A small robotics firm builds inspection machines to order, each for a single plant operator. Its customers need a remote-controlled tracked robot that can go down into pump rooms, tunnels and stair towers before people do. It has to climb ordinary stairs, show the operator the way ahead and behind, and raise a camera to look over pipes and at gauges. It also reports heat, sound and carbon dioxide.

One person carries it from the van. It then works in rain, grit and hose splash, but never under water. It turns on narrow landings and sometimes drops off a step. If someone presses its emergency stop halfway up a flight, every drive must lose power and the robot must stay where it is.

This is a premium product: buyers pay for what it can do, and expect to have it repaired rather than replaced. The maker is a machining and sheet-metal shop. Twelve robots a year will not pay for moulds or dies, and the shop's deburring tumbler does not take long plates.

| Need | Target or limit |
|---|---|
| Yearly volume | 12 |
| Length × width | at most 800 × 450 mm |
| Height, stowed on its tracks | at most 350 mm |
| Mass, ready to run | 23 kg |
| Stairs | 35°, risers up to 180 mm |
| Speed on the flat | 0.5 m/s |
| Running time | 1.5 h at a mean 60 W |
| Supply | 23 V nominal, to suit the firm's chargers |
| Raised camera, looking level | at least 0.7 m above the floor, all-round view |
| Extra sensors beside the camera | 0.3 kg |
| Landing off a step | 5 g |
| Emergency stop | cuts all drives, holds on 35° |
| Weather | rain and splashes |

# The design

**What a flight of stairs asks**

A 180 mm riser at 35° has a going of 257 mm, so the nosings lie 314 mm apart. I estimate 26 kg for the loads. On the flight each track pulls 26 × 9.81 × sin 35° / 2 = 73 N. A step-off landing at 5 g is about 1.3 kN, possibly all on one nosing.

**Long on the stairs, short on the landing**

A fixed track with a raised nose could keep about 580 mm of ground run within the 800 mm limit, which is enough for the flight. On a landing it would drag all of that sideways. At a friction of 0.7 the turning moment is 0.7 × 255 N × 0.58 m / 4 = 26 N m. With the tracks 205 mm apart, that is 6 N m at each drive pulley.

I use main tracks with axles 289 mm apart and put a swinging flipper at each corner. With the flippers lifted, the same turn takes 3 N m. With them in line, the ground run is about 560 mm. Two nosings then lie under it for nearly four-fifths of the way. For the rest, one nosing lies close to the middle and the flipper tips catch the pitching.

The pulleys have 30 teeth at the pivots and 44 at the tips. The larger tip helps the robot mount the first step.

**Flippers that float**

Four separately driven flippers would need two more gearmotors of about 540 g each. I tie each pair together with a cross tube. If the pair were rigidly geared, the operator would have to set it for every step and each landing would reach the gears. So each pair swings freely through 15° inside a steel fork. Beyond that, the fork lifts it or presses it down.

Standing on the tips of both pairs takes 26 × 9.81 / 2 × 0.138 = 17.6 N m per pair. A 6.5 N m self-locking worm gearmotor through 13:52 gears gives about 24 N m. A tolerance ring in the large gear slips at 40 N m, which is 10 N m at the gearmotor, below its 12 N m peak.

**Track drive inside the belt loop**

Each side has one 100 W motor with an 86:1 gearhead and 40:50 spur gears, 107.5:1 in all. With 38:52, 0.5 m/s would take 11,800 rpm, 300 more than the motor gives on 23 V. The pulley needs 73 N × 0.0477 m = 3.5 N m on the flight, plus 1 to 2 N m for the belt's friction on its rail. The drive gives 6.2 N m continuously and 12.8 N m at peak. That peak asks 10.5 N m of a gearhead whose own peak is 12.

The motors lie crosswise, with their tails in the 112 mm spine. A second one at the front would hit the front limiter's gearbox, which fills the space beside the left motor's tail. So one drives the front left axle and the other the rear right. The right half is then the left half turned round, and one design of spine plate, gear case and drive end plate serves both sides.

The main belt is 84 mm wide and reaches out over the gear case. A free-running edge wheel carries its outer edge. The ground run slides on an acetal rail over a 3 mm aluminium bed.

**A mast that folds**

A fixed mast of 0.7 m cannot stow under 350 mm. A two-link arm of 256 and 295 mm folds flat on the lid. Stretched out level with the payload, it asks about 8 N m at the shoulder and 3.2 N m at the elbow, from estimated masses. The joints are rated at 12 and 5 N m.

Both joints use a 25:1 worm set. At the shoulder's 18 N m peak, a tooth takes 18 / 0.0187 = 960 N, so the wheel is aluminium bronze on a hardened, polished worm. When greased, the worm barely locks itself, so each arm motor has a brake. At that peak the upper tube, 25 × 1 mm, sees about 50 MPa at its screw holes, and up to three times that at their edges; it yields at 240.

The elbow is glued to that tube in a 20 mm deep socket. Epoxy alone could let go, so four M3 set screws go through both walls and end clear of the motor inside. They sit 64 mm behind the elbow's axis, so with the arm stretched out, a load at the head that asks the elbow's 10 N m peak bends their joint with 10 × 359 / 295 = 12.2 N m. Each would then take 12.2 / (4 × 0.0088) = 347 N without the glue. That is about 180 MPa on the 0.64 mm of tube wall that its tip fills, and the tube yields at 240.

Two bought servos pan and tilt the head. The pan covers a full turn. The head also carries the heat, sound and carbon dioxide sensors. Two more cameras, under the box, look ahead and behind.

**Made twelve at a time**

Spine plates and flipper plates are laser-cut 6061, with any seats bored afterwards. Frames, end plates and gear cases are milled from solid, with their seats bored on the mill. The spine plates are too long for the tumbler, so their edges must be chamfered on the mill, which isn't drawn yet. The box is folded 5052 sheet, powder-coated.

Pulleys are turned from acetal rod and hobbed with a shifted module 3 gear hob, which gives the T10 gap without a special cutter. Acetal is poor at holding a key, so keyed aluminium hubs are screwed into the driven pulleys. Gears are hardened C45 and run in grease.

Motors, belts, bearings, worm wheels, sensors, cameras and latches are bought.

**Power and leads**

Two packs of seven iron-phosphate cells give 2 × 23 V × 2.4 Ah = 110 Wh. The chassis motors' leads rise through slit grommets in the box floor. The arm's 6 mm harness runs outside the tubes and stands in loops at the joints. More loops under the lid let it be set down beside the robot with its leads still connected.

The stop button's contacts feed the two motor relays, the four brakes and the track drivers' enable inputs.

**Building and repairing it**

1. Each spine plate gets its motor, cross members and belt tensioner.
2. The flipper links go in and the spine is closed.
3. Each main belt slides on with its pulleys while the tension rollers are down. Gear cases, end plates and flippers follow.
4. The box is fitted out on the bench and screwed on, and then the battery packs go in.
5. The lid, with the arm built on it, is latched down.

Opening four latches frees the lid and arm together. A jack screw tensions each main belt from below, and eccentrics tension the flipper belts.

**Check against the brief**

- **Volume:** met; no piece needs a mould or die.
- **Length and width:** met, 717 of 800 mm with the flippers level and 408 of 450 mm over the screw heads.
- **Stowed height:** met, about 300 of 350 mm.
- **Mass:** missed. The pieces add up to an estimated 25.9 kg, and there are no carrying handles. Two handles must go on the spine, clear of the links, belts and cameras that crowd it, and 2.9 kg plus the weight of handles, taller cleats and covers must come out of plates, pulleys, shafts and the other made parts, recalculated for 5 g. That they can spare so much is still to be shown.
- **Stairs:** torque is sufficient, 3.5 + 2 = 5.5 N m of the 6.2 continuous; grip is to be tested. The cleats are 3 mm high, and on wet, rounded nosings below a friction of about 0.7 I expect slip. All belts need taller cleats, with their height found on such nosings; they take room under the box, so it must rise with its cameras by as much as they grow. Buffers stop the front flippers at 49°, just short of the box, so a 180 mm edge meets the tip 17° above its axle and needs a friction well above 0.3 to mount.
- **Speed:** met by calculation, and to be tested. 0.5 m/s takes 100 × 107.5 = 10,750 rpm; the motor is rated for 12,000 at 24 V, and the packs give 23 V, so 11,500 rpm. Once they sag below 21.5 V, the robot is slower. If that comes within the 1.5 h, the spur gears must go to 41:49.
- **Running time:** met by calculation with new packs, 110 / 60 = 1.8 h against 1.5 h. Packs that fall below 90 Wh together must be replaced.
- **Supply:** met, 23 V.
- **Camera:** met. The tilt axis stands 53 + 177 + 256 + 295 = 781 mm above the floor, against 700, with an all-round pan.
- **Remote control:** to be tested. If the 2.4 GHz link fails in tunnels or stair towers, it needs a relay or a tether.
- **Payload:** met on joint torque and mounting only. Two M3 threads on each side of the head, behind its sealed bulkhead, take extra sensors. The head has no spare plug for them yet, so this must be added for each customer. It hangs on the pan servo's own bearings, so their life is to be tested.
- **Landing:** to be tested, once shafts, flippers and frames are worked out for 1.3 kN on one nosing.
- **Emergency stop:** met on power and torque. The relays cut all eight drives. Each track brake holds 0.1 × 107.5 = 10.8 N m against 3.5. Grip on the nosings is to be tested with the stairs.
- **Weather:** to be tested. The spine is open at both ends, so what lies in it is sealed piece by piece. Outside it, the shoulder motor, the head's servos, the main switch and the antenna have no seal specified: the motor needs a boot, and the others must be bought sealed.
- **Cost:** not costed; the parts must be priced before release.

These further weaknesses stay open:

- Belts, pulleys and worm wheels have no finger guards. Covers must shut off the worm wheels and the run-in of each belt, and still let grit out.
- The open worm sets need washing and fresh grease after work in grit. Buyers must be asked whether they will do it; if not, the sets must be enclosed.
- The bearing flanges clear a flat floor by 5 mm and can touch a stone. The taller cleats will lift them; buyers have yet to say what stones to expect.

The model below has no handles, lightened parts, taller cleats, covers, chamfered spine plates, shoulder motor boot or spare plug yet. I hold its release for the handles, weight, cleats, covers, chamfers, seals and prices.

design.py (build123d, millimetres) builds the pieces and their assembly, and ends with product, the parts list, where each made piece names the folder of its shop programs. Its other words: bodies: what moves as one, the first standing still; joins: how the copies of a body hold; joints: a tree, each at 0 in the pose drawn; stops: copies that meet at the end of a range; couples: gears, screws, belts and cables; rolls: how it runs on the floor; cables: drawn only; order: each copy with the way it comes from, and how far; show: about six seconds of the product at work; along: threaded on before the wire is fixed; yearly: how many are made in a year; spec: the ratings, loads, sizes and flows of such a product; drives: what moves each axis; tools: tool points with their payload. Part 1 of 5:

FILE: design.py
"""Tracked stair-climbing inspection robot: two main tracks, two flipper pairs that float in motor-set forks, a latched box and a camera arm."""
import math

from build123d import *


# Sizes in the chassis count from the middle between the axles: x forward, y to the left, z up.
# The right rear half is the left front half, turned half round about z.

FRONT_ANGLE = -18  # flippers, upward from the line of the axles
REAR_ANGLE = 26
ARM_ANGLE = 2.5
HEAD_ANGLE = -5
FREE_SWING = 15  # a flipper pair follows the ground so far within its limiter's fork; beyond that the fork lifts it or presses it down

# Belts and pulleys
T10 = 10
ROOT_TEETH, TIP_TEETH = 30, 44
MAIN_BELT, FLIPPER_BELT = 880, 650
MAIN_CLEATS, FLIPPER_CLEATS = 22, 21
MAIN_BELT_W, FLIPPER_BELT_W = 84, 45
MAIN_BELT_Y, FLIPPER_Y = 102.5, 175
LAND, BACK, TOOTH_H, CLEAT_H = 0.95, 2.6, 2.5, 3  # land and back count from the pitch line
RIB_W, RIB_H = 6, 2.3  # guide rib
GROOVE_W, GROOVE_H = 6.6, 3.2
PULLEY_MODULE, PULLEY_GAP_H, PULLEY_PLAY = 3, 2.7, 1.6  # a shifted gear hob gives the T10 gap
PULLEY_HOLE, PULLEY_HOLE_R, PULLEY_HOLES, PULLEY_SKIN = 17, 32, 9, 3  # a skin shuts them on the outer face of a root pulley
PULLEY_HUB_D, PULLEY_HUB_L, HUB_FLANGE_D, HUB_FLANGE_T, HUB_SCREW_R = 24, 26, 43, 3, 16.5  # metal hubs take the keys
ROOT_PITCH_R, TIP_PITCH_R = (T10 * n / math.tau for n in (ROOT_TEETH, TIP_TEETH))
ROOT_R, TIP_R = ROOT_PITCH_R - LAND, TIP_PITCH_R - LAND
BELT_SLACK = 2  # a main belt is so much longer than the way round its pulleys, and goes on slack
AXLE_X = (MAIN_BELT - BELT_SLACK - T10 * ROOT_TEETH) / 4
FLIPPER_L = 138
for _ in range(4):  # the centres that the flipper belt gives
    TAPER = math.asin((TIP_PITCH_R - ROOT_PITCH_R) / FLIPPER_L)
    FLIPPER_L = (FLIPPER_BELT - ROOT_PITCH_R * (math.pi - 2 * TAPER) - TIP_PITCH_R * (math.pi + 2 * TAPER)) / (2 * math.cos(TAPER))

# Standard parts
CLEARANCE = {2: 2.4, 2.5: 2.9, 3: 3.4, 4: 4.5, 5: 5.5, 6: 6.6}
THREAD_PITCH = {2: 0.4, 2.5: 0.45, 3: 0.5, 4: 0.7, 5: 0.8, 6: 1}
HEX_KEY = {2: 1.5, 3: 2.5, 4: 3, 5: 4, 6: 5}
BEARINGS = {6902: (15, 28, 7), 6802: (15, 24, 5), "F6802": (15, 24, 5), 6900: (10, 22, 6), 6800: (10, 19, 5), 698: (8, 19, 6), 6707: (35, 44, 5), 708: (8, 22, 7)}  # bore, outside, width
BEARING_RIM = (26, 1.1)  # the flange of an F6802
LEAD_IN = 0.4
EDGE_BREAK = 0.3  # on the cut edges of plates that are too long for the tumbler
SEAT = {number: d - 0.016 for number, (_, d, _) in BEARINGS.items()}  # N7: the outer rings are pressed in
SHAFT_D, SLIP, TUBE_PLAY = 15, 0.03, 0.2  # drawn tube strays by 0.1
KEY_W, KEY_SEAT, KEY_TOP = 5, 4.5, 9.8  # DIN 6885: floor in the shaft and roof in the hub, from the axis

# Spine and track frames
SPINE_Y, SPINE_T, SPINE_R, SPINE_TOP, SPINE_NOSE = 50, 6, 44, 70, 178
POD_Y = SPINE_Y + SPINE_T
BAR = 12
TOP_BAR, LOW_BAR, BAR_HOLE_Y = (125, SPINE_TOP - BAR / 2), (75, -32.5), 30
BELLY_L, BELLY_T = 240, 2
FLANGE_D, FLANGE_T, FLANGE_SPIGOT, FLANGE_BOSS, FLANGE_SCREW_R = 96, 4, 34, 38, 38
INNER_BEARING_Y, OUTER_BEARING_Y = 61, 137
SIDE_Y, SIDE_T, SIDE_L, SIDE_H = 145, 4, 190, 55
SIDE_HOLE, SIDE_HOLE_PITCH, SIDE_HOLES = 13, 28, 5
POD_W = SIDE_Y - POD_Y
CROSS_X, CROSS_T, CROSS_H, CROSS_SCREW_Z, RAIL_SCREW_Y = 38, 10, 74, 18, 22
CROSS_WINDOW = (0, 2, 60, 50)  # middle, length and height
SPINE_WINDOWS = [(0, -18, 52, 32), (0, 45, 28, 34), (-55, 52, 46, 20), (55, 52, 46, 20)]
LEAD_NOTCH = (148, 8, 11)  # x, width and depth; passes a camera's lead
END_Y, END_R, END_X = 134, 43, 64
END_T = SIDE_Y - END_Y
END_WEB, END_RECESS, END_NOSE, END_KNEE, END_TONGUE = 4, 50, 24, 30, (50, 48)  # thin round the axle, where the edge wheel runs; the tongue's end and height
END_SCREWS = [(x, z) for x in (56, 88) for z in (-18, 18)]
END_SLOT = (86, 31.5, 22, 5)  # x, z, length, width
END_WINDOW = (92, 0, 48, 22)
# An edge wheel beside each main pulley carries the belt's outer edge over the gear case, and its flange guides it
EDGE_Y, EDGE_R, EDGE_FLANGE, EDGE_LIP, EDGE_BEARING_Y = (138.5, 148.5), ROOT_R - TOOTH_H - 0.05, (48, 145.2), 41, 140
BOSS_SHOULDER, BOSS_END_Y, SNAP_RING, SNAP_GROOVE = 38, 148.2, (34, 38.6, 1.5), 1.6  # groove for a snap ring SW 35
# The ground run slides on an acetal rail. Its metal bed bears on the cross members, under the end plates and, by two tabs, in the spine plate
RAIL_L, RAIL_W, RAIL_T, RAIL_EDGE = 234, 86, 4, 1.5
BED_L, BED_T, BED_TAB, BED_PLAY = 224, 3, (96, 20), 0.2  # the tabs' x and width
BED_WINDOWS = [(x, y, length, 22) for x, length in ((-68, 34), (0, 44), (68, 34)) for y in (-19, 19)]
END_FOOT = CROSS_H / 2 - BED_PLAY

# Main belt tensioner: a jack screw lifts a bar with two rollers under the top run, which takes up 0.1 to 3.8 of belt
ROLLER_X, ROLLER_D, ROLLER_L, ROLLER_SUNK, ROLLER_AXLE_D = 91, 28, 33, 3.5, 12
ROLLER_Y = (MAIN_BELT_Y - ROLLER_L / 2, MAIN_BELT_Y + ROLLER_L / 2)
ROLLER_TRAVEL = (32, 44.5)
TENSION_BAR, TENSION_SCREW_X = (198, 16, 8), 22
JACK, JACK_Z, JACK_SCREW_X, JACK_L = (34, 12, 10), 12, 11, 30

# Track drive
MODULE, BACKLASH, GEAR_W, GEAR_TEETH, PINION_TEETH = 1.5, 0.12, 8, 50, 40
NOSE_D, GEAR_L, SEAL = 17.5, 18, (25, 32, 4)
GEAR_Y, TEETH_Y = OUTER_BEARING_Y - GEAR_L, END_Y - 1 - GEAR_W
DRIVE_CENTRES = MODULE * (GEAR_TEETH + PINION_TEETH) / 2
MOTOR_X = AXLE_X - DRIVE_CENTRES
MOTOR_FACE_Y, MOTOR_PILOT, MOTOR_PCD, MOTOR_SHAFT, MOTOR_COLLAR = 119.5, 21, 26, 8, 4
SLEEVE_D, SLEEVE_BORE, SLEEVE_WALL, SLEEVE_FLANGE, SLEEVE_SCREW_R, SLEEVE_FLAT = 38, 33, 3, 54, 23, 19
SLEEVE_TAIL_Y, BOOT_Y, BOOT_T, BOOT_TIE_Y = 40, (0.8, 49), 1.2, 43  # a rubber boot shuts the motor's brake and encoder in
CASE_Y, CASE_L, CASE_W, CASE_GAP = GEAR_Y + 1, 101, 67, 0.5
CASE_SCREWS, CASE_DOWELS = [(x, z) for x, far in ((-92, 28.5), (-39, 22)) for z in (-far, far)], [(-45, -29), (-45, 29)]  # from the axle
COLLAR_Y, END_PLAY = 70, 0.2
SHAFT_KEYS = [(83, 22), (GEAR_Y + GEAR_L / 2, 16), (168, 22)]  # y, length

# Flippers: u runs from the pivot to the tip axle, v upward
PLATE_Y, PLATE_T, PULLEY_W = 150, 4, 40
PLATE_GAP = PULLEY_W + 2
PLATE_ROOT_R, PLATE_TIP_R, PLATE_TOP = 41, 63.5, 19  # 3 inside the tips of the belt's teeth
PLATE_SLOT = (69, -17, 70, 23)  # u, v, length, width
SPACER_D, GUIDE_R, GUIDE_RUN = 10, 11, (26, 101)  # the guide shoe backs that stretch of the ground run
ECCENTRIC_THROW, ECCENTRIC_D, ECCENTRIC_HEX = 1.5, 9, (13, 2)  # shifts the tip axle, for 3 of belt either way
TOP_SPACER = (58, 10)
LOW_SPACERS = [(u, -(ROOT_R - TOOTH_H - GUIDE_R - 0.3 + u * math.sin(TAPER)) / math.cos(TAPER)) for u in (44, 68)]
WINDOWS, WINDOW_R, WINDOW_W, WINDOW_ARC = 5, 42, 24, 26
RECESS = (19, 58, 14)  # from, to, deep; the spokes keep 12, where a landing of 5 g asks 6 MPa
TUBE_U, TUBE_D, TUBE_WALL, PLUG_L, PLUG_RIM, PLUG_PIN = 180, 25, 2, 24, 2, 19

# Central link and limiter
BLOCK_Y, BLOCK_U, EYE_D = 24.8, 120, 32  # leaves the link 0.4 of side play
BEAM_T, BEAM_H, BEAM_EDGE, BEAM_SCREWS, BUSH_D = 12, 30, 6, (129, 150), 17
LINK_Y = BLOCK_Y + BEAM_T
COLLAR_L, COLLAR_SCREW_Y = 27, 38
COVER_T, COVER_U, COVER_STEP, COVER_SLOT, COVER_SCREW = 2, (10, 174), 116, (112, 13), (138, 14)
COVER_NOTCH = (30, 20, 16)  # reach, y, width
BEAM_POCKET, BLOCK_POCKET, POCKET_R, POCKET_H, BLOCK_ROOF = (92, 0, 52, 20), (139, 0, 30, 20), 6.5, 7, 4
BLADE_T, BLADE_HUB, BLADE_CROWN, BLADE_TIP, JAW_L, JAW_W = 6, 18, (-1, 32.5), (70, 11.7), 63, 13
HUB_D, HUB_PIN_R = 34, 12.5
STOP_U, STOP_PIN_D, STOP_PIN_L, BUFFER_D, SENSOR_PIN_U = 56, 8, 60, 14, 22
LIFTS = (49, 44)  # the jaws lift the front and the rear pair so far; there two buffers stop the link, just short of the box
LINK_STOP_U, LINK_STOP_FOOT, LINK_BUFFER_L = (60, 46), 12.5, 12
LINK_STOPS = [tuple(Vector(u, BEAM_H / 2 + COVER_T + BUFFER_D / 2 + 0.1).rotate(Axis.Z, lift))[:2] for u, lift in zip(LINK_STOP_U, LIFTS)]  # from the axle
LIMITER_TEETH, LIMITER_GEAR_TEETH, LIMITER_SHIFT, LIMITER_W, LIMITER_Y, GEARBOX_D = 13, 52, 0.3, 9, 40.3, 10
LIMITER_CENTRES = MODULE * ((LIMITER_GEAR_TEETH + LIMITER_TEETH) / 2 + LIMITER_SHIFT)
LIMITER_X = AXLE_X - LIMITER_CENTRES
CLUTCH_D, CLUTCH_W, CLUTCH_WAVE, CLUTCH_SLIPS = 35, 7, 1, 40  # a tolerance ring in the limiter's gear slips at so many N m
JOURNAL_D, JOURNAL_L, JOURNAL_BUSH = 14, 5.7, (16, 5)  # the pinion's far bearing
MOUNT_H, MOUNT_X, MOUNT_W, MOUNT_STEP, MOUNT_SUNK, MOUNT_FLOOR = 16, (-48, 18), 44, -18, 5, (3.8, 5.8)
MOUNT_PILOT, GAP_SEAL_D = 16, 24
MOUNT_SCREWS = [(-26, z) for z in (-14, 14)]
GEARBOX_HOLES = [(x, z) for x in (-42, 12) for z in (-14, 14)]
SENSOR_T, SENSOR_L, SENSOR_HUB, SENSOR_SET = 7, 12, 20, 9.5

# Box
BOX_X, BOX_W, SHEET_T = (-190, 180), 296, 2
BOX_L, BOX_MID = BOX_X[1] - BOX_X[0], sum(BOX_X) / 2
TRAY_TOP, LID_EDGE, LID_TOP = 119, 121, 132
TRAY_BEND, LID_BEND, CORNER_GAP = 2, 3, 0.3
FLOOR_Z = SPINE_TOP + SHEET_T
LATCH_Y, LATCH_SCREWS, CATCH_RIVETS, CATCH_W, CATCH_T = 75, (96, 112), (2.75, 125.5), 11, 1.5
LID_SEAT, LID_SEAT_NECK = (12, 8), (116, 3.3)  # behind each latch the lid lies on a metal seat: width, thickness; above that height it stands back from seal and bend
DECK_X, DECK_W, DECK_T, DECK_BEND, DECK_LIP, DECK_GAP = -178, 120, 3, 4, 121, 1.2
DECK_TOP = LID_TOP + DECK_T
DECK_SCREWS = [(x, y) for x in (-165, 145) for y in (-52, 52)]
LID_GROMMET = (-160, -32)
TRIM_W, TRIM_T, TRIM_END = 10, 1, 4  # the strips over the lid's side edges
PEG_D, PEG_L, PEG_PLAY = 20, 24, 0.3  # locate the lid in the tray's corners
STOP_AT, STOP_THREAD = (-166, 73), 16
BUFFER, BUFFER_STUD, REST_D = (15, 15), 10, 8  # the folded arm lies on two rubber buffers on posts
RESTS = {"Elbow": (-169, -8, DECK_TOP, 25), "Forearm": (44, -68, LID_TOP, 50)}  # foot and height of each post
GROMMET_HOLE, GROMMET_ROOM = 20, 28
CLIPS, CLIP_Y, DECK_LEADS = (-90, 20), 41, (38, 44)  # the harness and the elbow's lead
# What the box holds
FLOOR_GROMMETS = [(12, 0), (104, -28), (-104, 28)]
GROMMETS = {  # x, y and diameter of each cable
    "Middle grommet": [(4, 0, 6), (-4, 0, 6), (0, -6, 4), (0, 6, 4), (4.8, -5.2, 1.6), (-4.8, 5.2, 1.6), (4.8, 5.2, 1.6), (-4.8, -5.2, 1.6)],
    "End grommet": [(0, 4, 2.5), (-3.5, -3, 1.6), (0, -3, 1.6), (3.5, -3, 1.6)],
    "Lid grommet": [(-3.5, 0, 6), (2.5, 4.8, 4), (2.5, -4.8, 4)]}
PACK, PACK_AT, PAD = (186, 68, 28), (74, 99), (150, 10, 3)
POST_D, POST_H, POST_GAP, CLAMP_ARM, CLAMP_W, CLAMP_T = 6, 30, 3.5, 55, 12, 2
CLAMP_HOLES = [(x, 0) for x in (-PACK[0] / 2 - POST_GAP, PACK[0] / 2 + POST_GAP)] + [(x, y) for x in (-CLAMP_ARM, CLAMP_ARM) for y in (-PACK[1] / 2 - POST_GAP, PACK[1] / 2 + POST_GAP)]
BOARD, BOARD_AT, BOARD_Z = (88, 124, 1.6), (-47, 0), SPINE_TOP + 8
BOARD_POSTS = [(x, y) for x in (-39, 39) for y in (-57, 57)] + [(0, -6)]
BOARD_PLUGS = {
    "left pack": (27, 55), "right pack": (12, 55), "left driver": (-12, 55), "right driver": (-27, 55),
    "servo converter": (-35, -5), "stop button": (-16, -6), "main switch": (11, -6), "logic converter": (22, -5), "charger": (35, -6),
    "elbow": (-30, -44), "rear limiter": (-10, -44), "front limiter": (10, -44), "shoulder": (30, -44), "right brake": (-28, -56), "left brake": (28, -56), "computer": (0, -55),
    "brake resistor": (10.5, -18), "left enable": (39, -15), "right enable": (31, -15)}
UNITS = {  # size, places, sockets (columns, rows)
    "Servo driver": ((115, 75, 24), [(-87, 104), (-87, -104)], (4, 1)),
    "Control computer": ((62, 96, 25), [(58, 0)], (2, 6)),
    "Converter": ((26, 48, 13), [(-168, 27), (-168, -27)], (1, 2)),
    "Wireless adapter": ((26, 44, 12), [(160, -25)], (1, 2)),
    "Inertial unit": ((26, 34, 10), [(104, 25)], (1, 1)),
    "Brake resistor": ((50, 29, 16), [(-122, -5)], (1, 1)),
}
SOCKET, SOCKET_PITCH = (8, 10, 3), (30, 13)
UNIT_STUD_IN, UNIT_FLANGE = 4.5, 3
CAMERA, CAMERA_AT, CAMERA_SCREW = (22, 24, 14), (167, 70), (2, 8)  # outboard of the link, which would hide the stairs
PANEL_Z = 95
PANEL = {"Charge socket": (-105, 16), "Main switch": (98, 16), "Antenna": (126, 6), "Vent": (-132, 12)}  # y, thread

# Arm: a joint's sizes count from the middle of its worm wheel
# At the shoulder's peak of 18 N m a tooth takes 960 N: 135 MPa at its root and 480 on its flank, where aluminium bronze on a hard, polished worm bears 280 and 660
# The wheels stand open: each worm's bay is packed with adhesive, water-resistant open-gear grease, which the wheel carries round, and drains at its foot
WORM_MODULE, WHEEL_TEETH, WHEEL_W, WORM_D, WORM_LEAD, WORM_L, WHEEL_PLAY = 1.5, 25, 14, 18, 4.71, 20, 0.15
WHEEL_FLARE = 0.9  # a hob opens the gaps toward the wheel's faces
LEAD_ANGLE = math.degrees(math.atan(WORM_LEAD / (math.pi * WORM_D)))  # greased, the worm barely locks itself: a brake on its motor holds the joint
WHEEL_R = WHEEL_TEETH * WORM_LEAD / math.tau
WORM_Z = -(WHEEL_R + WORM_D / 2)
WHEEL_D, THROAT_R, WHEEL_HUB, WHEEL_PIN_Y, JOINT_SHAFT, WORM_SHAFT, WORM_TAIL = 42, 11, (18, 15), 11, 10, 8, 11
FRAME_X, FRAME_FOOT, FRAME_FLOOR, FRAME_SILL, CHEEK_R, CHEEK_T = 27, -42, -20, -3, 13, 6
WORM_BAY, WHEEL_BAY_X, WHEEL_BAY_Z, WORM_BAY_X, WORM_BAY_Z, DRAIN_D = (-12, 15.5), 22, -14, 17, -39.5, 4
FAR_FACE = WORM_BAY[1] + 1 + BEARINGS[6900][2]
FRAME_RECESS, RECESS_T = (3, -24, 30, 30), 1  # round the worm's end: y, z, width, height
SHOULDER_BAY, ELBOW_BAY = (-44, -17), (-59, -20)
CAP, CAP_T, CAP_BORE, CAP_PILOT, JOINT_SENSOR_SCREW = (38, 28), 3, 17, 2, 16
CHEEK_CAP, CHEEK_CAP_T, CHEEK_SCREWS = (0, -4.5, 32, 31), 2, [(x, z) for x in (-12, 12) for z in (-16, 7)]
FORK_X, FORK_FLOOR, FORK_FOOT, ELBOW_SLOPE = 17, -15, -21, 9
UPPER_Y, FORE_Y = -30, -48
SHOULDER = (96, 10, DECK_TOP - FRAME_FOOT)
FRAME_SCREWS = [(x, y) for x in (-19, 19) for y in (-42, -22)] + [(x, 17.5) for x in (-12, 12)]
UPPER_L, FORE_L = 256, 295
UPPER_TUBE, FORE_TUBE = (25, 1), (20, 1.5)  # diameter, wall
HUB_END, HUB_NECK, HUB_SPIGOT, HUB_SCREW = 11, 16, 24, 32
BRACKET_X, BRACKET_T, BRACKET_W, BRACKET_SCREW_Y = -22, 8, 36, 13.5
SHOULDER_PCD, SHOULDER_PILOT, ELBOW_PCD, ELBOW_PILOT = 21, 14, 17, 12  # gearhead faces
COUPLING_D, COUPLING_PIN, COUPLING_SET = 14, 6, 4.5
OLDHAM_D, OLDHAM_L, OLDHAM_HUB, OLDHAM_X = 25, 28, 9.5, BRACKET_X + BRACKET_T + 3.5  # takes up what bracket and frame stand out of line
DRIVE_SHAFT_L = SHOULDER[0] - FRAME_X - (OLDHAM_X + OLDHAM_L - OLDHAM_HUB + 0.5)
ELBOW_COUPLING = 21
ADAPTER_FLANGE, ADAPTER_SCREWS, ADAPTER_D = (38, 30, 11), (14, 10.5), 29
ADAPTER_ROOM, ADAPTER_WALL, ADAPTER_SOCKET = 20.5, 3, 20
ADAPTER_FACE = ADAPTER_ROOM + ADAPTER_WALL
UPPER_TUBE_L = UPPER_L - HUB_NECK - FRAME_X - CAP_T - ADAPTER_FACE
SERVO, SERVO_AXIS, HORN_D, HORN_T, HORN_PCD = (40, 21, 26), 10.5, 20, 4, 14  # length, width, along the axis
# The pan servo's horn is fast to the forearm and its case turns with the tilt servo, so that no lead but the harness crosses a joint
PAN_X, WRIST_L, WRIST_SOCKET, WRIST_PLATE, WRIST_D, WRIST_ROOM, WRIST_HOLE = 234, 28, 19, 3, 23.6, 18.4, 4.5
PAN_SCREWS = [(y, z) for y in (-7.5, 7.5) for z in (6.5, -19)]
WRIST_X, YOKE_X = PAN_X - HORN_T, PAN_X + SERVO[2]
FORE_TUBE_L = WRIST_X - WRIST_L + WRIST_SOCKET - HUB_NECK
YOKE_T, YOKE_L, YOKE_W, YOKE_FOOT = 3, 27, 22, -23
TILT_SCREWS = [(x, y) for x in (-24, -12) for y in (-7, 7)]  # from the tilt axis
WRIST_CLIP, WRIST_CLIP_SCREW, WRIST_CLIP_T = (243, -20, 6), -12.5, 0.8  # grips the harness on the pan servo: x, z and width; z of its screw

# Head: sizes count from the tilt axis, with z along the line of sight
FACE_Z, GASKET_T, GASKET_SQUEEZE, RING_T, RING_SQUEEZE = 72, 1.5, 0.3, 1.5, 0.5  # the seals of face and bulkhead are drawn free
DRUM_D, DRUM_WALL, DRUM_STEP, DRUM_Z, DRUM_LIP, FACE_T, FACE_SCREW_R = 80, 2, 72, (-5, FACE_Z - GASKET_T + GASKET_SQUEEZE), (66, 12), 3, 36
TOP_NOTCH, LOW_NOTCH = (34, 28), (46, 19)  # width, reach
BULKHEAD_Z, BULKHEAD_T, LUG_T, LUG_W, LUG_END = 29, 6, 3, 22, -9
LUG_Y = SERVO[2] / 2 + HORN_T
PAYLOAD_Z = (4, 22)  # M3 threads on each side of the drum for a customer's sensors; behind the bulkhead they break no seal
LENS_AT, LENS_D, MIC_AT, MIC_D, THERMAL_AT, THERMAL = (7, 2), 14, (6, 25), 10, (-20, -1), (12, 8)
LAMPS = [(-8, 16 - 8 * k) for k in range(5)] + [(25, 11), (25, 2)]
# The head board stands on posts on the bulkhead and carries all that looks through the face: the head is wired open, and drum and face go over it as a hood
LAMP_BOARD_D, HEAD_POSTS, LAMP_RAISE, SENSOR_H = 64, [(14, -24), (-27, 8), (23, 17)], 1.4, 8
HEAD_BOARD_Z = BULKHEAD_Z + BULKHEAD_T + POST_H
HEAD_PLUGS = {"harness": (-22.5, -12), "camera": (25, -9), "ball": (-3, -27), "gas": (-15, 21)}
BALL_D, BALL_AT, BALL_SCREW = 44, (-42, -7), (7, -27)


# Features

def ring(r, count, start=0):
    return [(r * math.cos(a), r * math.sin(a)) for a in (math.radians(start + 360 * k / count) for k in range(count))]


def polar(r, degrees):
    return r * math.cos(math.radians(degrees)), r * math.sin(math.radians(degrees))


def chamfered(profile):
    """A turned outline (r, z); a third number breaks that corner."""
    points = []
    for before, corner, after in zip([profile[-1], *profile], profile, [*profile[1:], profile[0]]):
        if len(corner) == 2:
            points.append(tuple(corner))
            continue
        for other in (before, after):
            share = corner[2] / math.dist(corner[:2], other[:2])
            points.append(tuple(c + (o - c) * share for c, o in zip(corner[:2], other)))
    return points


def turned(profile):
    with BuildSketch(Plane.XZ) as sketch:
        with BuildLine():
            Polyline(chamfered(profile), close=True)
        make_face()
    return sketch.sketch


def bush_profile(bore, d, length, edge=0.3):
    return [(bore / 2, 0, edge), (d / 2, 0, edge), (d / 2, length, edge), (bore / 2, length, edge)]


def drill(d, points, depth, way=(0, 0, -1)):
    with Locations(*[Plane(Vector(*p), z_dir=way) for p in points]):
        Cylinder(d / 2, depth, align=(Align.CENTER, Align.CENTER, Align.MIN), mode=Mode.SUBTRACT)


def sink(d, points, way=(0, 0, -1), to=0.5):
    with Locations(*[Plane(Vector(*p), z_dir=way) for p in points]):
        Cone(d / 2, to / 2, (d - to) / 2, align=(Align.CENTER, Align.CENTER, Align.MIN), mode=Mode.SUBTRACT)


def tap(m, points, depth, way=(0, 0, -1)):
    """A blind thread, with its core hole three pitches deeper."""
    drill(m, points, depth, way)
    drill(m - THREAD_PITCH[m], points, depth + 3 * THREAD_PITCH[m], way)


def countersink(m, points, depth, way=(0, 0, -1)):
    drill(CLEARANCE[m], points, depth, way)
    sink(2.24 * m, points, way)  # ISO 10642


def seat(d, points, depth, way=(0, 0, -1)):
    drill(d, points, depth, way)
    sink(d + 2 * LEAD_IN, points, way, d - 0.2)


def on(z, points):
    return [(*p, z) for p in points]


def block(x, y, z, mode=Mode.ADD):
    with Locations((min(x), min(y), min(z))):
        Box(abs(x[1] - x[0]), abs(y[1] - y[0]), abs(z[1] - z[0]), align=(Align.MIN,) * 3, mode=mode)


def both(size):
    return -size, size


def windows(sizes, r=5):
    """Rounded rectangles (x, y, length, height)."""
    with BuildSketch() as sketch:
        for x, y, length, height in sizes:
            with Locations((x, y)):
                RectangleRounded(length, height, r)
    return sketch.sketch


def keyway(width, top):
    block((0, top), both(width / 2), both(200), Mode.SUBTRACT)


def tooth_gaps(module, teeth, tip_r, shift=0, play=BACKLASH, z=0, phase=0.5):
    """The gaps between involute teeth of 20 degrees; the first lies that share of a pitch from +x."""
    pressure, r = math.radians(20), module * teeth / 2
    base, root, out = r * math.cos(pressure), r + (shift - 1.25) * module, tip_r + 0.3
    involute = lambda radius: math.tan(a := math.acos(min(base / radius, 1))) - a
    half = lambda radius: math.degrees((math.pi * module / 2 - 2 * shift * module * math.tan(pressure) + play) / (2 * r) - involute(r) + involute(radius))
    start = max(base, root)
    with BuildSketch() as gap:
        with BuildLine():
            for side in both(1):
                ThreePointArc(*[polar(radius, side * half(radius)) for radius in (start, (start + out) / 2, out)])
                if root < base:
                    Line(polar(root, side * half(start)), polar(start, side * half(start)))
            ThreePointArc(polar(root, -half(start)), (root, 0), polar(root, half(start)))
            ThreePointArc(polar(out, -half(out)), (out, 0), polar(out, half(out)))
        make_face()
    return [Location((0, 0, z), 360 * (k + phase) / teeth) * gap.face() for k in range(teeth)]


def gear_r(teeth):
    return MODULE * (teeth + 2) / 2


def pulley_rim(r, start, middle, end):
    """Rim of a T10 pulley, with the groove for the belt's guide rib."""
    return [(r, start, 0.3), *[(r - deep, middle + side * GROOVE_W / 2) for side, deep in ((-1, 0), (-1, GROOVE_H), (1, GROOVE_H), (1, 0))], (r, end, 0.3)]


def pulley_shift(teeth, r):
    return (r - PULLEY_GAP_H) / PULLEY_MODULE - teeth / 2 + 1.25


def cut_pulley_teeth(teeth, r, start, end):
    extrude(tooth_gaps(PULLEY_MODULE, teeth, r, pulley_shift(teeth, r), PULLEY_PLAY, start, 0), end - start, dir=(0, 0, 1), mode=Mode.SUBTRACT)


# Spine and track frames

def make_spine_plate():
    """z = 0 is the face toward the track."""
    with BuildPart() as plate:
        with BuildSketch() as outline:
            SlotCenterToCenter(2 * AXLE_X, 2 * SPINE_R)
            Rectangle(2 * SPINE_NOSE, SPINE_TOP, align=(Align.CENTER, Align.MIN))
            fillet(outline.vertices().group_by(Axis.Y)[-1], 4)
            add(windows(SPINE_WINDOWS), mode=Mode.SUBTRACT)
            with Locations((LEAD_NOTCH[0], SPINE_TOP)):
                SlotOverall(2 * LEAD_NOTCH[2], LEAD_NOTCH[1], rotation=90, mode=Mode.SUBTRACT)
            with Locations(*[(x, -END_FOOT) for x in both(BED_TAB[0])]):
                RectangleRounded(BED_TAB[1] + 3, SPINE_R, 1, align=(Align.CENTER, Align.MAX), mode=Mode.SUBTRACT)
            for x, width in ((ROLLER_X, ROLLER_AXLE_D + 0.5), (TENSION_SCREW_X, SPINE_T)):
                with Locations(*[(side * x, sum(ROLLER_TRAVEL) / 2) for side in both(1)]):
                    SlotCenterToCenter(ROLLER_TRAVEL[1] - ROLLER_TRAVEL[0], width, rotation=90, mode=Mode.SUBTRACT)
        extrude(amount=SPINE_T)
        seat(FLANGE_SPIGOT, [(x, 0, SPINE_T) for x in both(AXLE_X)], SPINE_T)
        seat(SLEEVE_D, [(MOTOR_X, 0, SPINE_T)], SPINE_T)
        drill(4, [(side * (AXLE_X + x), y, SPINE_T) for side in both(1) for x, y in ring(FLANGE_SCREW_R, 3)], SPINE_T)
        drill(3, [(MOTOR_X + x, y, SPINE_T) for x, y in ring(SLEEVE_SCREW_R, 3, 180)], SPINE_T)
        drill(CLEARANCE[5], [(side * x, y, SPINE_T) for side in both(1) for x, y in (TOP_BAR, LOW_BAR)], SPINE_T)
        countersink(5, [(side * (AXLE_X + x), y, 0) for side in both(1) for x, y in LINK_STOPS], SPINE_T, (0, 0, 1))  # either end may be the front
        seat(JOURNAL_BUSH[0], [(-LIMITER_X, 0, SPINE_T)], SPINE_T)
        drill(CLEARANCE[5], [(-LIMITER_X - x, y, SPINE_T) for x, y in MOUNT_SCREWS], SPINE_T)
        drill(CLEARANCE[4], on(SPINE_T, CROSS_SCREWS + JACK_SCREWS), SPINE_T)
        drill(3, [(AXLE_X - SENSOR_PIN_U, 0, SPINE_T)], SPINE_T)  # for the pin that keeps the limiter's sensor from turning
    return plate.part


CROSS_SCREWS = [(x, z) for x in both(CROSS_X) for z in both(CROSS_SCREW_Z)]
JACK_SCREWS, JACK_Y = [(x, JACK_Z) for x in both(JACK_SCREW_X)], SPINE_Y - JACK[2] / 2


def make_spine_bar():
    with BuildPart() as bar:
        Box(2 * SPINE_Y, BAR, BAR)
        drill(5, [(x, 0, BAR / 2) for x in both(BAR_HOLE_Y)], BAR)
        for side in both(1):
            tap(5, [(side * SPINE_Y, 0, 0)], 12, (-side, 0, 0))
    return bar.part


def make_belly_plate():
    with BuildPart() as plate:
        with BuildSketch():
            RectangleRounded(BELLY_L, 2 * SPINE_Y - 1, 3)
            with GridLocations(2 * LOW_BAR[0], 2 * BAR_HOLE_Y, 2, 2):
                Circle(CLEARANCE[5] / 2, mode=Mode.SUBTRACT)
            with Locations(*[(0, y) for y in both(SPINE_Y)]):
                SlotCenterToCenter(JACK[2], 6, rotation=90, mode=Mode.SUBTRACT)  # pass the key for the jack screws
        extrude(amount=BELLY_T)
    return plate.part


FLANGE_END = INNER_BEARING_Y + BEARINGS[6902][2] - SPINE_Y
BEARING_FLANGE = [
    (SEAT[6802] / 2, 0, LEAD_IN), (FLANGE_SPIGOT / 2 - 0.015, 0, LEAD_IN), (FLANGE_SPIGOT / 2 - 0.015, SPINE_T), (FLANGE_D / 2, SPINE_T, 0.3), (FLANGE_D / 2, SPINE_T + FLANGE_T, 0.5),
    (FLANGE_BOSS / 2, SPINE_T + FLANGE_T), (FLANGE_BOSS / 2, FLANGE_END, 0.5), (SEAT[6902] / 2, FLANGE_END, LEAD_IN), (SEAT[6902] / 2, FLANGE_END - BEARINGS[6902][2]),
    (10.5, FLANGE_END - BEARINGS[6902][2]), (10.5, BEARINGS[6802][2]), (SEAT[6802] / 2, BEARINGS[6802][2])]


def make_bearing_flange():
    with BuildPart() as flange:
        revolve(turned(BEARING_FLANGE))
        countersink(4, on(SPINE_T + FLANGE_T, ring(FLANGE_SCREW_R, 3)), FLANGE_T)
    return flange.part


def make_cross_member():
    with BuildPart() as member:
        with BuildSketch():
            Rectangle(POD_W, CROSS_H)
            add(windows([CROSS_WINDOW], 8), mode=Mode.SUBTRACT)
        extrude(amount=CROSS_T / 2, both=True)
        for side in both(1):
            tap(4, [(side * POD_W / 2, y, 0) for y in both(CROSS_SCREW_Z)], 10, (-side, 0, 0))
        tap(4, [(x, -CROSS_H / 2, 0) for x in both(RAIL_SCREW_Y)], 8.5, (0, 1, 0))
    return member.part


SIDE_SCREWS = [*CROSS_SCREWS, *[(side * x, z) for side in both(1) for x, z in END_SCREWS]]


def make_side_plate():
    """z = 0 is the outer face."""
    with BuildPart() as plate:
        with BuildSketch():
            RectangleRounded(SIDE_L, SIDE_H, 3)
            with GridLocations(SIDE_HOLE_PITCH, 0, SIDE_HOLES, 1):
                Circle(SIDE_HOLE / 2, mode=Mode.SUBTRACT)
        extrude(amount=SIDE_T)
        countersink(4, on(0, SIDE_SCREWS), SIDE_T, (0, 0, 1))
    return plate.part


BOSS_R, SNAP_Y = BEARINGS[6707][0] / 2, EDGE_BEARING_Y + BEARINGS[6707][2]
END_BOSS = [(r, y - END_Y, *edge) for r, y, *edge in (
    (0, END_Y), (BOSS_SHOULDER / 2, END_Y), (BOSS_SHOULDER / 2, EDGE_BEARING_Y), (BOSS_R, EDGE_BEARING_Y), (BOSS_R, SNAP_Y), (SNAP_RING[0] / 2, SNAP_Y),
    (SNAP_RING[0] / 2, SNAP_Y + SNAP_GROOVE), (BOSS_R, SNAP_Y + SNAP_GROOVE), (BOSS_R, BOSS_END_Y, LEAD_IN), (0, BOSS_END_Y))]


def end_plate(web, down):
    """About the axle; z = 0 is the inner face, and y runs that way (+1 or -1) down to the rail.
    A pad on the web carries the side plate, and a boss the edge wheel; the shaft's bearing lies in that boss."""
    x = END_X - AXLE_X
    with BuildPart() as plate:
        extrude(web, END_WEB, dir=(0, 0, 1))
        with BuildSketch() as pad:
            with Locations((x, down * (END_FOOT - END_R) / 2)):
                Rectangle(-x - END_KNEE - 2, END_FOOT + END_R, align=(Align.MIN, Align.CENTER))
            with Locations((END_TONGUE[0] - AXLE_X, 0)):
                Rectangle(END_KNEE, END_TONGUE[1], align=(Align.MIN, Align.CENTER))
            Circle(END_RECESS, mode=Mode.SUBTRACT)
            fillet([v for v in pad.vertices() if v.X < x + 1], 3)
        extrude(amount=END_T)
        revolve(turned(END_BOSS))
        with BuildSketch(Plane.XY.offset(END_WEB)):
            with Locations(*[(END_SLOT[0] - AXLE_X, z) for z in both(END_SLOT[1])]):
                SlotOverall(*END_SLOT[2:])
        extrude(amount=END_T, mode=Mode.SUBTRACT)
        seat(SEAT[6902], [(0, 0, 0)], OUTER_BEARING_Y + BEARINGS[6902][2] - END_Y, (0, 0, 1))
        drill(24, [(0, 0, 0)], BOSS_END_Y - END_Y, (0, 0, 1))
        drill(4, [(u - AXLE_X, z, END_T) for u, z in END_SCREWS], END_T)
    return plate.part


def make_end_plate():
    x, top, low = END_X - AXLE_X + 3, END_R - 3, 3 - END_FOOT
    with BuildPart() as plate:
        add(end_plate(belt_loop([(x, top, 3), (x, low, 3), (-END_KNEE, low, 3), (0, 0, END_NOSE), (-END_KNEE, top, 3)], 0), -1))
        extrude(windows([(END_WINDOW[0] - AXLE_X, *END_WINDOW[1:])]), END_T, mode=Mode.SUBTRACT)
    return plate.part


def make_drive_end_plate():
    """Is the lid of the gear case as well, and carries the outer bearing of the gearhead's shaft."""
    with BuildSketch() as web:
        Polygon((0, END_FOOT), (-CASE_L, END_FOOT), (-CASE_L, -CASE_W / 2), (END_X - AXLE_X, -END_R), (0, -END_R), align=None)
        Circle(END_R)
        fillet([v for v in web.vertices() if v.X < -1], 6)
    with BuildPart() as plate:
        add(end_plate(web.sketch, 1))
        seat(SEAT[698], [(-DRIVE_CENTRES, 0, 0)], OUTER_BEARING_Y + BEARINGS[698][2] - END_Y, (0, 0, 1))
        drill(16, [(-DRIVE_CENTRES, 0, END_T)], END_T)
        drill(3 + SLIP, on(END_T, CASE_DOWELS), END_T)
        countersink(3, on(END_WEB, CASE_SCREWS), END_WEB)
    return plate.part


EDGE_SEAT = BEARINGS[6707][1] / 2 - 0.06  # acetal takes its bearing tighter than metal
EDGE_WHEEL = [
    (EDGE_LIP / 2, EDGE_Y[0]), (EDGE_R, EDGE_Y[0], 0.8), (EDGE_R, EDGE_FLANGE[1]), (EDGE_FLANGE[0], EDGE_FLANGE[1], 0.8), (EDGE_FLANGE[0], EDGE_Y[1], 0.3),
    (EDGE_SEAT, EDGE_Y[1], LEAD_IN), (EDGE_SEAT, EDGE_BEARING_Y), (EDGE_LIP / 2, EDGE_BEARING_Y)]


def make_edge_wheel():
    """The tips of the belt's teeth roll on it; its lip hands the flange's load to the bearing."""
    return plain(EDGE_WHEEL)


RAIL_SCREWS = [(x, y) for x in both(CROSS_X) for y in both(RAIL_SCREW_Y)]


def make_rail_bed():
    """A landing of 5 g on one stair nose bends it to 85 MPa; half the robot's weight, by 0.1."""
    with BuildPart() as bed:
        with BuildSketch() as outline:
            Rectangle(BED_L, RAIL_W)
            with Locations(*[(x, 0) for x in both(BED_TAB[0])]):
                Rectangle(BED_TAB[1], POD_W / 2 + SPINE_T - 0.5, align=(Align.CENTER, Align.MAX))
            fillet(outline.vertices(), 1)
            add(windows(BED_WINDOWS), mode=Mode.SUBTRACT)
            with Locations(*RAIL_SCREWS):
                Circle(CLEARANCE[4] / 2, mode=Mode.SUBTRACT)
        extrude(amount=BED_T)
    return bed.part


def make_slide_rail():
    """The belt slides on the top."""
    with BuildPart() as rail:
        with BuildSketch():
            RectangleRounded(RAIL_L, RAIL_W, 6)
        extrude(amount=RAIL_T)
        chamfer(rail.edges().group_by(Axis.Z)[-1], RAIL_EDGE)
        countersink(4, on(RAIL_T, RAIL_SCREWS), RAIL_T)
    return rail.part


def rod_profile(length, d=SPACER_D - 0.05):
    return [(0, 0), (d / 2, 0, 0.3), (d / 2, length, 0.3), (0, length)]


def tap_ends(m, start, end, depth):
    tap(m, [(0, 0, start)], depth, (0, 0, 1))
    tap(m, [(0, 0, end)], depth)


def make_tension_bar():
    """Slides on the inside of a spine plate; two screws clamp it from outside."""
    with BuildPart() as bar:
        Box(*TENSION_BAR, align=(Align.CENTER, Align.CENTER, Align.MIN))
        drill(CLEARANCE[5], [(x, 0, TENSION_BAR[2]) for x in both(ROLLER_X)], TENSION_BAR[2])
        drill(5, [(x, 0, TENSION_BAR[2]) for x in both(TENSION_SCREW_X)], TENSION_BAR[2])
    return bar.part


def make_jack_block():
    with BuildPart() as jack:
        Box(*JACK, align=(Align.CENTER, Align.CENTER, Align.MIN))
        drill(4, [(x, 0, JACK[2]) for x in both(JACK_SCREW_X)], JACK[2])
        drill(5, [(0, JACK[1] / 2, JACK[2] / 2)], JACK[1], (0, -1, 0))
    return jack.part


ROLLER_END = ROLLER_Y[1] - ROLLER_SUNK  # of the axle, whose screw lies inside the roller and clear of the gear case
ROLLER_AXLE = [(0, SPINE_Y), (ROLLER_AXLE_D / 2, SPINE_Y, 0.3), (ROLLER_AXLE_D / 2, ROLLER_Y[0]), (5, ROLLER_Y[0]), (5, ROLLER_END, LEAD_IN), (0, ROLLER_END)]
ROLLER_SEAT, ROLLER_SHOULDERS = BEARINGS[6800][1] / 2 - 0.04, (ROLLER_Y[0] + BEARINGS[6800][2], ROLLER_END - BEARINGS[6800][2])
ROLLER = [
    (8, ROLLER_SHOULDERS[0]), (ROLLER_SEAT, ROLLER_SHOULDERS[0]), (ROLLER_SEAT, ROLLER_Y[0], LEAD_IN), (ROLLER_D / 2, ROLLER_Y[0], 1),
    (ROLLER_D / 2, ROLLER_Y[1], 1), (ROLLER_SEAT, ROLLER_Y[1], LEAD_IN), (ROLLER_SEAT, ROLLER_SHOULDERS[1]), (8, ROLLER_SHOULDERS[1])]


def make_roller_axle():
    with BuildPart() as axle:
        revolve(turned(ROLLER_AXLE))
        tap(5, [(0, 0, SPINE_Y)], 10, (0, 0, 1))
        tap(4, [(0, 0, ROLLER_END)], 8)
    return axle.part


def make_tension_roller():
    return plain(ROLLER)


# Track drive: z counts as y does in the chassis

PIVOT_Y = PLATE_Y + PLATE_T + BEARING_RIM[1] - BEARINGS["F6802"][2]
ROOT_HUB_Y = PIVOT_Y + BEARINGS["F6802"][2]
SHAFT_END_Y = ROOT_HUB_Y + PULLEY_HUB_L + END_PLAY
WHEEL_SHAFT = [(0, INNER_BEARING_Y), (SHAFT_D / 2, INNER_BEARING_Y, 0.5), (SHAFT_D / 2, COLLAR_Y - 2), (9.5, COLLAR_Y - 2), (9.5, COLLAR_Y), (SHAFT_D / 2, COLLAR_Y), (SHAFT_D / 2, SHAFT_END_Y, 0.5), (0, SHAFT_END_Y)]


def key_seats(keys):
    with BuildSketch(Plane.YZ.offset(KEY_SEAT)) as slots:
        for z, length in keys:
            with Locations((0, z)):
                SlotOverall(length, KEY_W, rotation=90)
    return slots.sketch


def make_wheel_shaft():
    with BuildPart() as shaft:
        revolve(turned(WHEEL_SHAFT))
        extrude(key_seats(SHAFT_KEYS), SHAFT_D, mode=Mode.SUBTRACT)
        tap(6, [(0, 0, SHAFT_END_Y)], 12)
    return shaft.part


HUB_R = (SHAFT_D + SLIP) / 2
HUB_SEAT, HUB_SCREWS = 1 + HUB_FLANGE_T, ring(HUB_SCREW_R, 3, 60)
PULLEY_HUB = [
    (HUB_R, 0, 0.3), (NOSE_D / 2, 0), (NOSE_D / 2, 1), (HUB_FLANGE_D / 2, 1, 0.3), (HUB_FLANGE_D / 2, HUB_SEAT, 0.3), (PULLEY_HUB_D / 2, HUB_SEAT),
    (PULLEY_HUB_D / 2, PULLEY_HUB_L, LEAD_IN), (HUB_R, PULLEY_HUB_L, LEAD_IN)]


def make_pulley_hub():
    """Takes the key; three screws hand the torque on to the acetal."""
    with BuildPart() as hub:
        revolve(turned(PULLEY_HUB))
        keyway(KEY_W, KEY_TOP)
        countersink(4, on(1, HUB_SCREWS), HUB_FLANGE_T, (0, 0, 1))
    return hub.part


def hub_socket(bore, nose, face):
    """The hollow of a pulley, from its bore out to its face, for a hub whose nose lies there."""
    body, flange, end = PULLEY_HUB_D / 2 + 0.025, HUB_FLANGE_D / 2 + 0.1, nose + PULLEY_HUB_L + 0.5
    return [(bore / 2, end), (body, end), (body, nose + HUB_SEAT, LEAD_IN), (flange, nose + HUB_SEAT), (flange, face, LEAD_IN)]


def keyed_pulley(profile, nose, start, end, skin=0):
    with BuildPart() as pulley:
        revolve(turned(profile))
        cut_pulley_teeth(ROOT_TEETH, ROOT_R, start, end)
        drill(PULLEY_HOLE, on(start, ring(PULLEY_HOLE_R, PULLEY_HOLES)), end - start - skin, (0, 0, 1))
        tap(4, on(nose + HUB_SEAT, HUB_SCREWS), 14, (0, 0, 1))
    return pulley.part


MAIN_PULLEY = [*hub_socket(SHAFT_D + 0.1, COLLAR_Y, INNER_BEARING_Y), *pulley_rim(ROOT_R, INNER_BEARING_Y, MAIN_BELT_Y, GEAR_Y), (SHAFT_D / 2 + 0.05, GEAR_Y, LEAD_IN)]


def make_main_pulley():
    return keyed_pulley(MAIN_PULLEY, COLLAR_Y, INNER_BEARING_Y, GEAR_Y)


GEAR_TEETH_Z = (TEETH_Y - GEAR_Y, TEETH_Y - GEAR_Y + GEAR_W)
SPUR_GEAR = [
    (HUB_R, 0, 0.3), (SEAL[0] / 2, 0, 0.6), (SEAL[0] / 2, GEAR_TEETH_Z[0]), *[(gear_r(GEAR_TEETH), z, 0.3) for z in GEAR_TEETH_Z],
    (NOSE_D / 2, GEAR_TEETH_Z[1]), (NOSE_D / 2, GEAR_L), (HUB_R, GEAR_L, 0.3)]


def make_spur_gear():
    with BuildPart() as gear:
        revolve(turned(SPUR_GEAR))
        extrude(tooth_gaps(MODULE, GEAR_TEETH, gear_r(GEAR_TEETH)), GEAR_L, dir=(0, 0, 1), mode=Mode.SUBTRACT)
        keyway(KEY_W, KEY_TOP)
        drill(16, on(GEAR_L, ring(23, 6, 30)), GEAR_L)
    return gear.part


PINION_KEY, PINION_BORE_R = (3, 5.4), (MOTOR_SHAFT + SLIP) / 2  # DIN 6885: width, roof
PINION_Y = MOTOR_FACE_Y + MOTOR_COLLAR
PINION_L, PINION_TEETH_Z = OUTER_BEARING_Y - PINION_Y, (TEETH_Y - PINION_Y, TEETH_Y - PINION_Y + GEAR_W)
DRIVE_PINION = [
    (PINION_BORE_R, 0, 0.3), (7, 0), (7, PINION_TEETH_Z[0]), *[(gear_r(PINION_TEETH), z, 0.3) for z in PINION_TEETH_Z],
    (5, PINION_TEETH_Z[1]), (5, PINION_L), (PINION_BORE_R, PINION_L, 0.3)]

def make_drive_pinion():
    """Slides on the gearhead's key, between that shaft's collar and its outer bearing."""
    with BuildPart() as gear:
        revolve(turned(DRIVE_PINION))
        extrude(tooth_gaps(MODULE, PINION_TEETH, gear_r(PINION_TEETH)), PINION_L, dir=(0, 0, 1), mode=Mode.SUBTRACT)
        keyway(*PINION_KEY)
        drill(11, on(PINION_L, ring(16.5, 6, 30)), PINION_L)
    return gear.part


def case_outline():
    with BuildSketch() as outline:
        Circle(END_R)
        RectangleRounded(CASE_L, CASE_W, 6, align=(Align.MAX, Align.CENTER))
        fillet([v for v in outline.vertices() if abs(Vector(v).length - END_R) < 0.01 and v.X < 0], 8)
    return outline.sketch


CASE_H = END_Y - CASE_Y


def make_gear_case():
    """About the axle. Sits on the motor sleeve's nose and is dowelled to the drive end plate; it is packed with grease."""
    with BuildPart() as case:
        extrude(case_outline(), CASE_H)
        with BuildSketch(Plane.XY.offset(SEAL[2])) as room:
            for x, teeth in ((0, GEAR_TEETH), (-DRIVE_CENTRES, PINION_TEETH)):
                with Locations((x, 0)):
                    Circle(gear_r(teeth) + CASE_GAP)
        extrude(amount=CASE_H, mode=Mode.SUBTRACT)
        seat(SEAL[1], [(0, 0, SEAL[2])], SEAL[2])
        seat(SLEEVE_D + SLIP, [(-DRIVE_CENTRES, 0, 0)], SEAL[2], (0, 0, 1))
        drill(3, on(CASE_H, CASE_SCREWS + CASE_DOWELS), CASE_H)
    return case.part


LIMITER_TIP, JOURNAL_R, JOURNAL_END = gear_r(LIMITER_TEETH) + MODULE * LIMITER_SHIFT, JOURNAL_D / 2 - 0.04, LIMITER_W + JOURNAL_L
LIMITER_PINION = [(3.9, 0), (LIMITER_TIP, 0, 0.3), (LIMITER_TIP, LIMITER_W, 0.3), (JOURNAL_R, LIMITER_W, 0.6), (JOURNAL_R, JOURNAL_END, LEAD_IN), (3.9, JOURNAL_END)]
D_BORE_R, D_BORE_FLAT = (GEARBOX_D + SLIP) / 2, (GEARBOX_D + SLIP) / 2 - 1


def make_limiter_pinion():
    """Sits on the gearmotor's flat; its journal runs in the spine plate and spares that shaft the side load."""
    with BuildPart() as gear:
        revolve(turned(LIMITER_PINION))
        extrude(tooth_gaps(MODULE, LIMITER_TEETH, LIMITER_TIP, LIMITER_SHIFT), LIMITER_W, dir=(0, 0, 1), mode=Mode.SUBTRACT)
        with BuildSketch():
            Circle(D_BORE_R)
            with Locations((D_BORE_FLAT, 0)):
                Rectangle(GEARBOX_D, GEARBOX_D, align=(Align.MIN, Align.CENTER), mode=Mode.SUBTRACT)
        extrude(amount=JOURNAL_END, mode=Mode.SUBTRACT)
    return gear.part


LIMITER_BORE = CLUTCH_D + 0.05
LIMITER_GEAR = bush_profile(LIMITER_BORE, 2 * gear_r(LIMITER_GEAR_TEETH), LIMITER_W, 0.5)


def make_limiter_gear():
    """Rides on the limiter shaft's collar, and drives it through the tolerance ring alone."""
    with BuildPart() as gear:
        revolve(turned(LIMITER_GEAR))
        extrude(tooth_gaps(MODULE, LIMITER_GEAR_TEETH, gear_r(LIMITER_GEAR_TEETH)), LIMITER_W, dir=(0, 0, 1), mode=Mode.SUBTRACT)
        drill(8, on(LIMITER_W, ring(28.5, 10)), LIMITER_W)
    return gear.part


def plain(profile):
    with BuildPart() as piece:
        revolve(turned(profile))
    return piece.part


LONG_SPACER = bush_profile(SHAFT_D + 0.1, NOSE_D, GEAR_L, 0.2)
PIVOT_SPACER = bush_profile(SHAFT_D + 0.1, NOSE_D, PIVOT_Y - OUTER_BEARING_Y - BEARINGS[6902][2], 0.2)


def make_long_spacer():
    return plain(LONG_SPACER)


def make_pivot_spacer():
    return plain(PIVOT_SPACER)


SLEEVE_TOP, SLEEVE_END = POD_Y + SLEEVE_WALL, MOTOR_FACE_Y + SLEEVE_WALL
MOTOR_SLEEVE = [
    (SLEEVE_BORE / 2, SLEEVE_TAIL_Y, 0.5), (SLEEVE_D / 2 - 0.015, SLEEVE_TAIL_Y, 0.5), (SLEEVE_D / 2 - 0.015, POD_Y), (SLEEVE_FLANGE / 2, POD_Y, 0.3), (SLEEVE_FLANGE / 2, SLEEVE_TOP, 0.3), (SLEEVE_D / 2, SLEEVE_TOP),
    (SLEEVE_D / 2, SLEEVE_END, 0.5), (MOTOR_PILOT / 2 + 0.015, SLEEVE_END), (MOTOR_PILOT / 2 + 0.015, MOTOR_FACE_Y), (SLEEVE_BORE / 2, MOTOR_FACE_Y)]


def make_motor_sleeve():
    """Comes out of the track frame with its motor; the flat passes the bearing flange."""
    with BuildPart() as sleeve:
        revolve(turned(MOTOR_SLEEVE))
        block((SLEEVE_FLAT, SLEEVE_FLANGE), both(SLEEVE_FLANGE), (POD_Y, SLEEVE_TOP), Mode.SUBTRACT)
        drill(CLEARANCE[3], on(SLEEVE_TOP, ring(SLEEVE_SCREW_R, 3, 180)), SLEEVE_WALL)
        drill(CLEARANCE[3], on(SLEEVE_END, ring(MOTOR_PCD / 2, 4, 45)), SLEEVE_WALL)
    return sleeve.part


# Flippers

def flipper_outline():
    """Follows the belt round its lower side, and ends in a straight edge above the axles."""
    lean = math.degrees(math.asin((PLATE_TIP_R - PLATE_ROOT_R) / FLIPPER_L))
    tip, top = Vector(FLIPPER_L, 0), math.degrees(math.asin(PLATE_TOP / PLATE_TIP_R))
    with BuildSketch() as outline:
        with BuildLine():
            ThreePointArc(polar(PLATE_ROOT_R, 176), polar(PLATE_ROOT_R, 220), polar(PLATE_ROOT_R, 270 - lean))
            Line(polar(PLATE_ROOT_R, 270 - lean), tip + polar(PLATE_TIP_R, 270 - lean))
            ThreePointArc(tip + polar(PLATE_TIP_R, 270 - lean), tip + polar(PLATE_TIP_R, -45), tip + polar(PLATE_TIP_R, top))
            Line(tip + polar(PLATE_TIP_R, top), (0, PLATE_TOP))
            ThreePointArc((0, PLATE_TOP), polar(PLATE_TOP, 135), polar(PLATE_TOP, 171))
            Line(polar(PLATE_TOP, 171), polar(PLATE_ROOT_R, 176))
        make_face()
        fillet([v for v in outline.vertices() if v.Y > 0 and not -10 < v.X < 10], 2)
        with Locations(PLATE_SLOT[:2]):
            SlotOverall(*PLATE_SLOT[2:], mode=Mode.SUBTRACT)
        with Locations(TOP_SPACER, *LOW_SPACERS):
            Circle(CLEARANCE[4] / 2, mode=Mode.SUBTRACT)
        with Locations((FLIPPER_L, -ECCENTRIC_THROW)):
            Circle(ECCENTRIC_D / 2 + 0.1, mode=Mode.SUBTRACT)
    return outline.sketch


def make_inner_plate():
    with BuildPart() as plate:
        extrude(flipper_outline(), PLATE_T, dir=(0, 0, 1))
        seat(SEAT["F6802"], [(0, 0, PLATE_T)], PLATE_T)
        sink(SEAT["F6802"] + 2 * LEAD_IN, [(0, 0, 0)], (0, 0, 1), SEAT["F6802"] - 0.2)
        drill(CLEARANCE[6], [(TUBE_U, 0, PLATE_T)], PLATE_T)
    return plate.part
